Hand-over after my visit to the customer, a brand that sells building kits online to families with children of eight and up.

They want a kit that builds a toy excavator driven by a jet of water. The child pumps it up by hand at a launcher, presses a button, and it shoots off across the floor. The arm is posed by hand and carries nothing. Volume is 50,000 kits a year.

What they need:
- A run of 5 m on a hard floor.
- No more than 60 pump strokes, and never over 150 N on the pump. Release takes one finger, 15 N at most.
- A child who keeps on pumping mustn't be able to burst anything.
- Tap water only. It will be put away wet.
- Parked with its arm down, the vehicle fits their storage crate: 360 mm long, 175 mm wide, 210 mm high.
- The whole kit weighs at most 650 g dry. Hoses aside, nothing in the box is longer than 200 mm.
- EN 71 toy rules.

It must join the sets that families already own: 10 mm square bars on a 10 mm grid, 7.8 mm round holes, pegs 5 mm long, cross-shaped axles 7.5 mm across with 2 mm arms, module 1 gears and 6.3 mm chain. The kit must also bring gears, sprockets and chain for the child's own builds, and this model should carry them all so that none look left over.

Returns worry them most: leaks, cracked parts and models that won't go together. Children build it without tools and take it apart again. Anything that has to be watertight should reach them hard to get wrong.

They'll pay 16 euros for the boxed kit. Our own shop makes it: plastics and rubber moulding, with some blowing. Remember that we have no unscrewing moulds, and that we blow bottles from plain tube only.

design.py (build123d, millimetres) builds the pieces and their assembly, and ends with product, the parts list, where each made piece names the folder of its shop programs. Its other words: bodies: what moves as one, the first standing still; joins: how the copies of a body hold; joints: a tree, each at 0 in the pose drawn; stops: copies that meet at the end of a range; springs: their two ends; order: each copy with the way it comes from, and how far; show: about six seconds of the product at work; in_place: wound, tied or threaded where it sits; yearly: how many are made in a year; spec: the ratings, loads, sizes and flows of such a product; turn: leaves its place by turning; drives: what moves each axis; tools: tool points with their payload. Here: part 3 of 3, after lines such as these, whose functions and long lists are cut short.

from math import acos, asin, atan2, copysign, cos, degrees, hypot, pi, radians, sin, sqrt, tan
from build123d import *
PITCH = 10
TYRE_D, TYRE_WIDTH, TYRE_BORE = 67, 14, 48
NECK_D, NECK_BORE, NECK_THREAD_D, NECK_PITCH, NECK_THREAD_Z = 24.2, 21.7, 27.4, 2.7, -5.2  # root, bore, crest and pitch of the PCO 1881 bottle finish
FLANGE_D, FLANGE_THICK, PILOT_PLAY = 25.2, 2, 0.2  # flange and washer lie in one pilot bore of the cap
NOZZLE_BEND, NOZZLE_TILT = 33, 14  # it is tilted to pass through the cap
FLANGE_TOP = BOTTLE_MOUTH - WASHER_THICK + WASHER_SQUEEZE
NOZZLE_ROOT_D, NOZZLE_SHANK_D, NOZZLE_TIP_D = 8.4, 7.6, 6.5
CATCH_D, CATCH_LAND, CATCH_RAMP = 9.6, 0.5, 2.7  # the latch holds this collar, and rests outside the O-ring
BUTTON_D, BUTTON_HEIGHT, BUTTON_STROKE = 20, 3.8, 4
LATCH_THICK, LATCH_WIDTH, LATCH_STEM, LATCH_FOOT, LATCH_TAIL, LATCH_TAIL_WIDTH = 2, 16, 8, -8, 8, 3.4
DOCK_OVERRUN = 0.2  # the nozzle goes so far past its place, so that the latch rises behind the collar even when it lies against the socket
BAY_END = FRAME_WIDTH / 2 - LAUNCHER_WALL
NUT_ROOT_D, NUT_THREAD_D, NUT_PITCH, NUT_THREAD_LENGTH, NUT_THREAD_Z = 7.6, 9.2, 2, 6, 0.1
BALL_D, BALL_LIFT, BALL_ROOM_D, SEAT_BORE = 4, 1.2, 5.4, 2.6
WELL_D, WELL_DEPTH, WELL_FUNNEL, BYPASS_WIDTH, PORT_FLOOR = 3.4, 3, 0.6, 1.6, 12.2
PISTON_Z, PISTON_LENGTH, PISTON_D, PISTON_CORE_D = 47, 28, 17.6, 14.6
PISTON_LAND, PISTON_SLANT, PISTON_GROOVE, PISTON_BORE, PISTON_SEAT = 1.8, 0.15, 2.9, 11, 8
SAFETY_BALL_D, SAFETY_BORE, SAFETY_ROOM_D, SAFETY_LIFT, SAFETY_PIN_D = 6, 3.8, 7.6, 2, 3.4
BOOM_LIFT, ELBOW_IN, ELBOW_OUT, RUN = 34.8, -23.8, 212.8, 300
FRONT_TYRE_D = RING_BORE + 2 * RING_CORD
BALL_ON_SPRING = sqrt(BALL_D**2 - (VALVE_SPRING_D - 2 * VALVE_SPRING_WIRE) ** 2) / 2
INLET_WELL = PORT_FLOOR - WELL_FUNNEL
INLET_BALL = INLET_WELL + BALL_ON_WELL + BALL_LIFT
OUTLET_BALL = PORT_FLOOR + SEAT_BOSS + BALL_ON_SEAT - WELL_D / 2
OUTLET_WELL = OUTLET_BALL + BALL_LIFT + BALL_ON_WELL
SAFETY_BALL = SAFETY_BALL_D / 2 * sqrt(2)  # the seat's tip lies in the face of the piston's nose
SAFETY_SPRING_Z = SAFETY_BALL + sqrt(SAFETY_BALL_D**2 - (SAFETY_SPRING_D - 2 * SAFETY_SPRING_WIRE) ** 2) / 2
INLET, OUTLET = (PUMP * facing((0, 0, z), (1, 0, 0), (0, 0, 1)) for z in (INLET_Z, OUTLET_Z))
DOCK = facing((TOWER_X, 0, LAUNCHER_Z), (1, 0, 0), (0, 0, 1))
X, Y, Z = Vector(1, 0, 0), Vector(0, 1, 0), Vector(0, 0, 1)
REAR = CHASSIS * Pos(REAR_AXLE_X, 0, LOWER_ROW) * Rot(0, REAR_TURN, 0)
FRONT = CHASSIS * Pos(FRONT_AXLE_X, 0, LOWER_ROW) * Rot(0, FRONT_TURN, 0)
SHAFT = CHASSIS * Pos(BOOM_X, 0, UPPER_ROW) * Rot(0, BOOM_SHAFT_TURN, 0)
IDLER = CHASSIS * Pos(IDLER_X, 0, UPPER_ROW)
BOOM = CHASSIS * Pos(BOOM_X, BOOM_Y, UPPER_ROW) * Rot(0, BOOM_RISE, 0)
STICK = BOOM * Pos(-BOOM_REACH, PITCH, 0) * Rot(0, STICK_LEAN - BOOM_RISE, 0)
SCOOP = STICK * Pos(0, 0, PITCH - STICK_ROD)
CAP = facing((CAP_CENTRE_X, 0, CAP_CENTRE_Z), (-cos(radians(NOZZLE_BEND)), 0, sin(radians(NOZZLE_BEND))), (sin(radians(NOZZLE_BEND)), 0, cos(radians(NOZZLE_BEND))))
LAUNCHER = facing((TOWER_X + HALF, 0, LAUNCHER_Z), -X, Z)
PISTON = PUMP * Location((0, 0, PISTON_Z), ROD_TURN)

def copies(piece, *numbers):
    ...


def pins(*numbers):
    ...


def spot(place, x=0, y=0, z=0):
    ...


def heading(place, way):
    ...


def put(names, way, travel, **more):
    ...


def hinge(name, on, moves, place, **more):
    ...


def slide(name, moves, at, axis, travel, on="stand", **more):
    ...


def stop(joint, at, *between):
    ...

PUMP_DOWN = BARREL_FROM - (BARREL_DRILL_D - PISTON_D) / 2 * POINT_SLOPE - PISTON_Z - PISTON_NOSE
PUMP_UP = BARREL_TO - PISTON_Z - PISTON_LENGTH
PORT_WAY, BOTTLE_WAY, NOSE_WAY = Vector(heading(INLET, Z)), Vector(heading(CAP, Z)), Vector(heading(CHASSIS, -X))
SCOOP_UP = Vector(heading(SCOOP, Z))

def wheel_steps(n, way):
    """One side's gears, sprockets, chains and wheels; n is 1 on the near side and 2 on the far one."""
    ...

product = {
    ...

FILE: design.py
    "joints": [
        slide("launch", "chassis", spot(DOCK), -X, [-DOCK_OVERRUN, RUN], comes_out=True, after={"release": BUTTON_STROKE}),  # once off the launcher the vehicle rolls free for many metres
        hinge("rear axle", "chassis", "rear wheels", REAR),
        hinge("front axle", "chassis", "front wheels", FRONT),
        hinge("boom shaft", "chassis", "boom shaft", SHAFT),
        hinge("idle shaft", "chassis", "idle shaft", IDLER),
        hinge("boom", "chassis", "boom", BOOM, range=[0, BOOM_LIFT], holds_by="hand"),  # loose on its shaft: let go, it falls back on the square frame
        hinge("elbow", "boom", "stick", STICK, range=[ELBOW_IN, ELBOW_OUT], holds_by=["Anchor pin-10", "Eleven-hole rod-1"]),  # the pin grips both rods and may turn in either; its ends depend on the boom, here at rest
        slide("pump", "plunger", spot(PISTON), Z, [PUMP_DOWN, PUMP_UP], holds_by=["Piston ring-1", "Pump barrel-1"]),
        slide("release", "button", spot(LAUNCHER), -Z, [0, BUTTON_STROKE]),
        slide("inlet valve", "inlet ball", spot(INLET, z=INLET_BALL), -PORT_WAY, [0, BALL_LIFT]),
        slide("outlet valve", "outlet ball", spot(OUTLET, z=OUTLET_BALL), PORT_WAY, [0, BALL_LIFT]),
        slide("safety valve", "safety ball", spot(PISTON, z=SAFETY_BALL), Z, [0, SAFETY_LIFT], on="plunger"),
    ],
    "drives": [],  # no motor: the hand works pump, button and arm, and the jet pushes the free-rolling vehicle
    "tools": [{"on": "Short frame-3", "at": spot(SCOOP, x=PITCH), "payload_kg": 0}],  # the scoop is an open frame and carries nothing
    "stops": [
        stop("launch", -DOCK_OVERRUN, "Nozzle-1", "Launcher socket-1"),
        stop("boom", 0, "Long rod-1", "Square frame-1"),
        stop("boom", BOOM_LIFT, "Long rod-1", "Bottle-1"),
        stop("elbow", ELBOW_IN, "Curved rod-2", "End converter-1"),
        stop("elbow", ELBOW_OUT, "Short frame-3", "Bottle-1"),
        stop("pump", PUMP_DOWN, "Piston-1", "Pump barrel-1"),
        stop("pump", PUMP_UP, "Piston-1", "Pump collar-1"),
        stop("release", 0, "Button-1", "Launcher body-1"),
        stop("release", BUTTON_STROKE, "Button-1", "Launcher body-1"),
        stop("inlet valve", 0, "Valve ball-1", "Inlet fitting-1"),
        stop("inlet valve", BALL_LIFT, "Valve ball-1", "Pump barrel-1"),
        stop("outlet valve", 0, "Valve ball-2", "Pump barrel-1"),
        stop("outlet valve", BALL_LIFT, "Valve ball-2", "Outlet fitting-1"),
        stop("safety valve", 0, "Safety ball-1", "Piston-1"),
        stop("safety valve", SAFETY_LIFT, "Safety ball-1", "Plunger-1"),
    ],
    "springs": [
        {"copy": "Button spring-1", "from": ["stand", spot(LAUNCHER, x=-BAY_END)], "to": ["button", spot(LAUNCHER, x=LATCH_FOOT)]},
        {"copy": "Valve spring-1", "from": ["stand", spot(INLET, z=INLET_WELL - WELL_DEPTH)], "to": ["inlet ball", spot(INLET, z=INLET_BALL - BALL_ON_SPRING)]},
        {"copy": "Valve spring-2", "from": ["stand", spot(OUTLET, z=OUTLET_WELL + WELL_DEPTH)], "to": ["outlet ball", spot(OUTLET, z=OUTLET_BALL + BALL_ON_SPRING)]},
        {"copy": "Safety spring-1", "from": ["plunger", spot(PISTON, z=PISTON_LENGTH - PISTON_SEAT)], "to": ["safety ball", spot(PISTON, z=SAFETY_SPRING_Z)]},
    ],
    "order": [
        {"put": ["Base plate-1"]},
        {"group": "launcher", "steps": [
            {"put": ["Launcher body-1"]},
            put("Launcher socket-1", -X, 35),
            {"group": "latch", "steps": [{"put": ["Button-1"]}, put("Button spring-1", -Z, 12)]},
            put("@latch", -X, 18),
            put("Launcher cover-1", -X, 6),
        ]},
        {"group": "tower", "steps": [
            {"put": ["Long frame-4"]},
            put(pins(18, 19), -Y, 10),
            put("@launcher", -Y, 10),
            put("Dual rod-2", -Y, 10),
            put(pins(16, 17), -Y, 10),
            put("Long frame-3", -Y, 10),
        ]},
        put("@tower", Z, 10),
        # both fittings stand spigot down, each with its ball in its bore, and the barrel comes down on them; the springs stick in their wells
        {"group": "inlet valve", "steps": [{"put": ["Inlet fitting-1"]}, put("Valve ball-1", -PORT_WAY, 8)]},
        {"group": "outlet valve", "steps": [{"put": ["Outlet fitting-1"]}, put("Valve spring-2", -PORT_WAY, 10), put("Valve ball-2", -PORT_WAY, 8)]},
        {"group": "piston", "steps": [{"put": ["Piston-1"]}, put("Piston ring-1", -Z, 22), put("Safety ball-1", Z, 30), put("Safety spring-1", Z, 26)]},
        {"group": "plunger", "steps": [{"put": ["Plunger-1"]}, put("Pump collar-1", -Z, 72), put("@piston", -Z, 24)]},
        {"group": "pump", "steps": [
            {"put": ["Pump barrel-1"]},
            put("Valve spring-1", PORT_WAY, 12),
            put("@inlet valve", PORT_WAY, 12),
            put("@outlet valve", PORT_WAY, 12),
            put("@plunger", Z, 80),
        ]},
        put("@pump", Z, 20),
        put("Reservoir-1", Z, 20),
        {"group": "lid", "steps": [{"put": ["Reservoir lid-1"]}, put("Dip hose-1", -Z, 10)]},
        put("@lid", Z, 80),
        put("Hose nut-1", X, 50, lead=NUT_PITCH, at=spot(DOCK)),
        put("Hose nut-2", PORT_WAY, 16, lead=NUT_PITCH, at=spot(OUTLET)),
        {"put": ["Suction hose-1"], "in_place": "threaded"},  # the factory fits nuts and hoses before the tower is closed; they are listed here because a hose's bends follow from where its ends stand
        {"put": ["Pressure hose-1"], "in_place": "threaded"},
        {"group": "scoop", "steps": [
            {"put": ["Cross converter-2"]},
            put(pins(11), Y, 10),
            put("Eleven-hole rod-1", Y, 10),
            {"put": ["Short frame-3"], "path": [list(SCOOP_UP * 110)]},
            put(pins(12, 13, 14, 15), SCOOP_UP, 10),
            put(copies("Curved rod", 1, 2, 3, 4), SCOOP_UP, 10),
        ]},
        {"group": "bottle", "steps": [
            {"put": ["Flat cap-1"]},
            {"group": "nozzle", "steps": [{"put": ["Nozzle-1"]}, put("Nozzle ring-1", X, 6)]},
            {"put": ["@nozzle"], "turn": {"at": spot(CAP, FLANGE_D / 2, 0, FLANGE_TOP), "axis": list(Y), "angle": NOZZLE_TILT}, "path": [list(BOTTLE_WAY * 14), heading(Rot(0, NOZZLE_TILT, 0), -X * 35)]},
            put("Sealing washer-1", BOTTLE_WAY, 16),
            put("Bottle-1", BOTTLE_WAY, 16, lead=NECK_PITCH, at=spot(CAP)),
        ]},
        {"group": "vehicle", "steps": [
            {"put": ["Long frame-2"]},
            put(pins(1, 2, 5), -Y, 10),
            put(["Square frame-1", "Dual rod-1"], -Y, 10),
            put("@bottle", -Y, 10),
            put(pins(3, 4), -Y, 10),
            put("Long frame-1", -Y, 10),
            put([*copies("Five-hole rod", 1, 2), "Cross converter-1"], NOSE_WAY, 14),
            put(copies("End converter", 1, 2), NOSE_WAY, 14),
            put(pins(6, 7), -Y, 10),
            put("Short frame-1", -Y, 10),
            put(pins(8, 9), Y, 10),
            put("Short frame-2", Y, 10),
            put("Long rod-1", Z, 30),
            put(copies("Wheel axle", 1, 2), -Y, 115),
            put(copies("Upper axle", 1, 2), -Y, 90),
            put(copies("Axle lock", 1, 2), heading(SHAFT, Z + X), 12),
            put(copies("Axle lock", 3, 4), heading(IDLER, Z + X), 12),
            *wheel_steps(1, -Y),
            *wheel_steps(2, Y),
            put(pins(10), Y, 10),
            put("@scoop", Y, 10),
        ]},
        put("@vehicle", -X, 30, aside={"Button-1": list(-Z * (CATCH_D - NOZZLE_SHANK_D) / 2)}),  # the collar's cone pushes the latch aside
    ],
    "show": [
        {"move": {"boom": 25, "boom shaft": 25, "elbow": 35, "pump": PUMP_UP, "inlet valve": BALL_LIFT}, "seconds": 1},
        {"move": {"boom": 5, "boom shaft": 5, "elbow": -15, "pump": PUMP_DOWN, "inlet valve": 0, "outlet valve": BALL_LIFT}, "seconds": 1},
        {"move": {"boom": 20, "boom shaft": 20, "elbow": 0, "pump": PUMP_UP, "inlet valve": BALL_LIFT, "outlet valve": 0}, "seconds": 0.8},
        {"move": {"boom": 0, "boom shaft": 0, "pump": PUMP_DOWN, "inlet valve": 0, "safety valve": SAFETY_LIFT}, "seconds": 0.8},  # the bottle is full
        {"move": {"release": BUTTON_STROKE, "safety valve": 0}, "seconds": 0.4},
        {"move": {"launch": RUN, "rear axle": -degrees(2 * RUN / TYRE_D), "front axle": -degrees(2 * RUN / FRONT_TYRE_D)}, "seconds": 2},
    ],
}
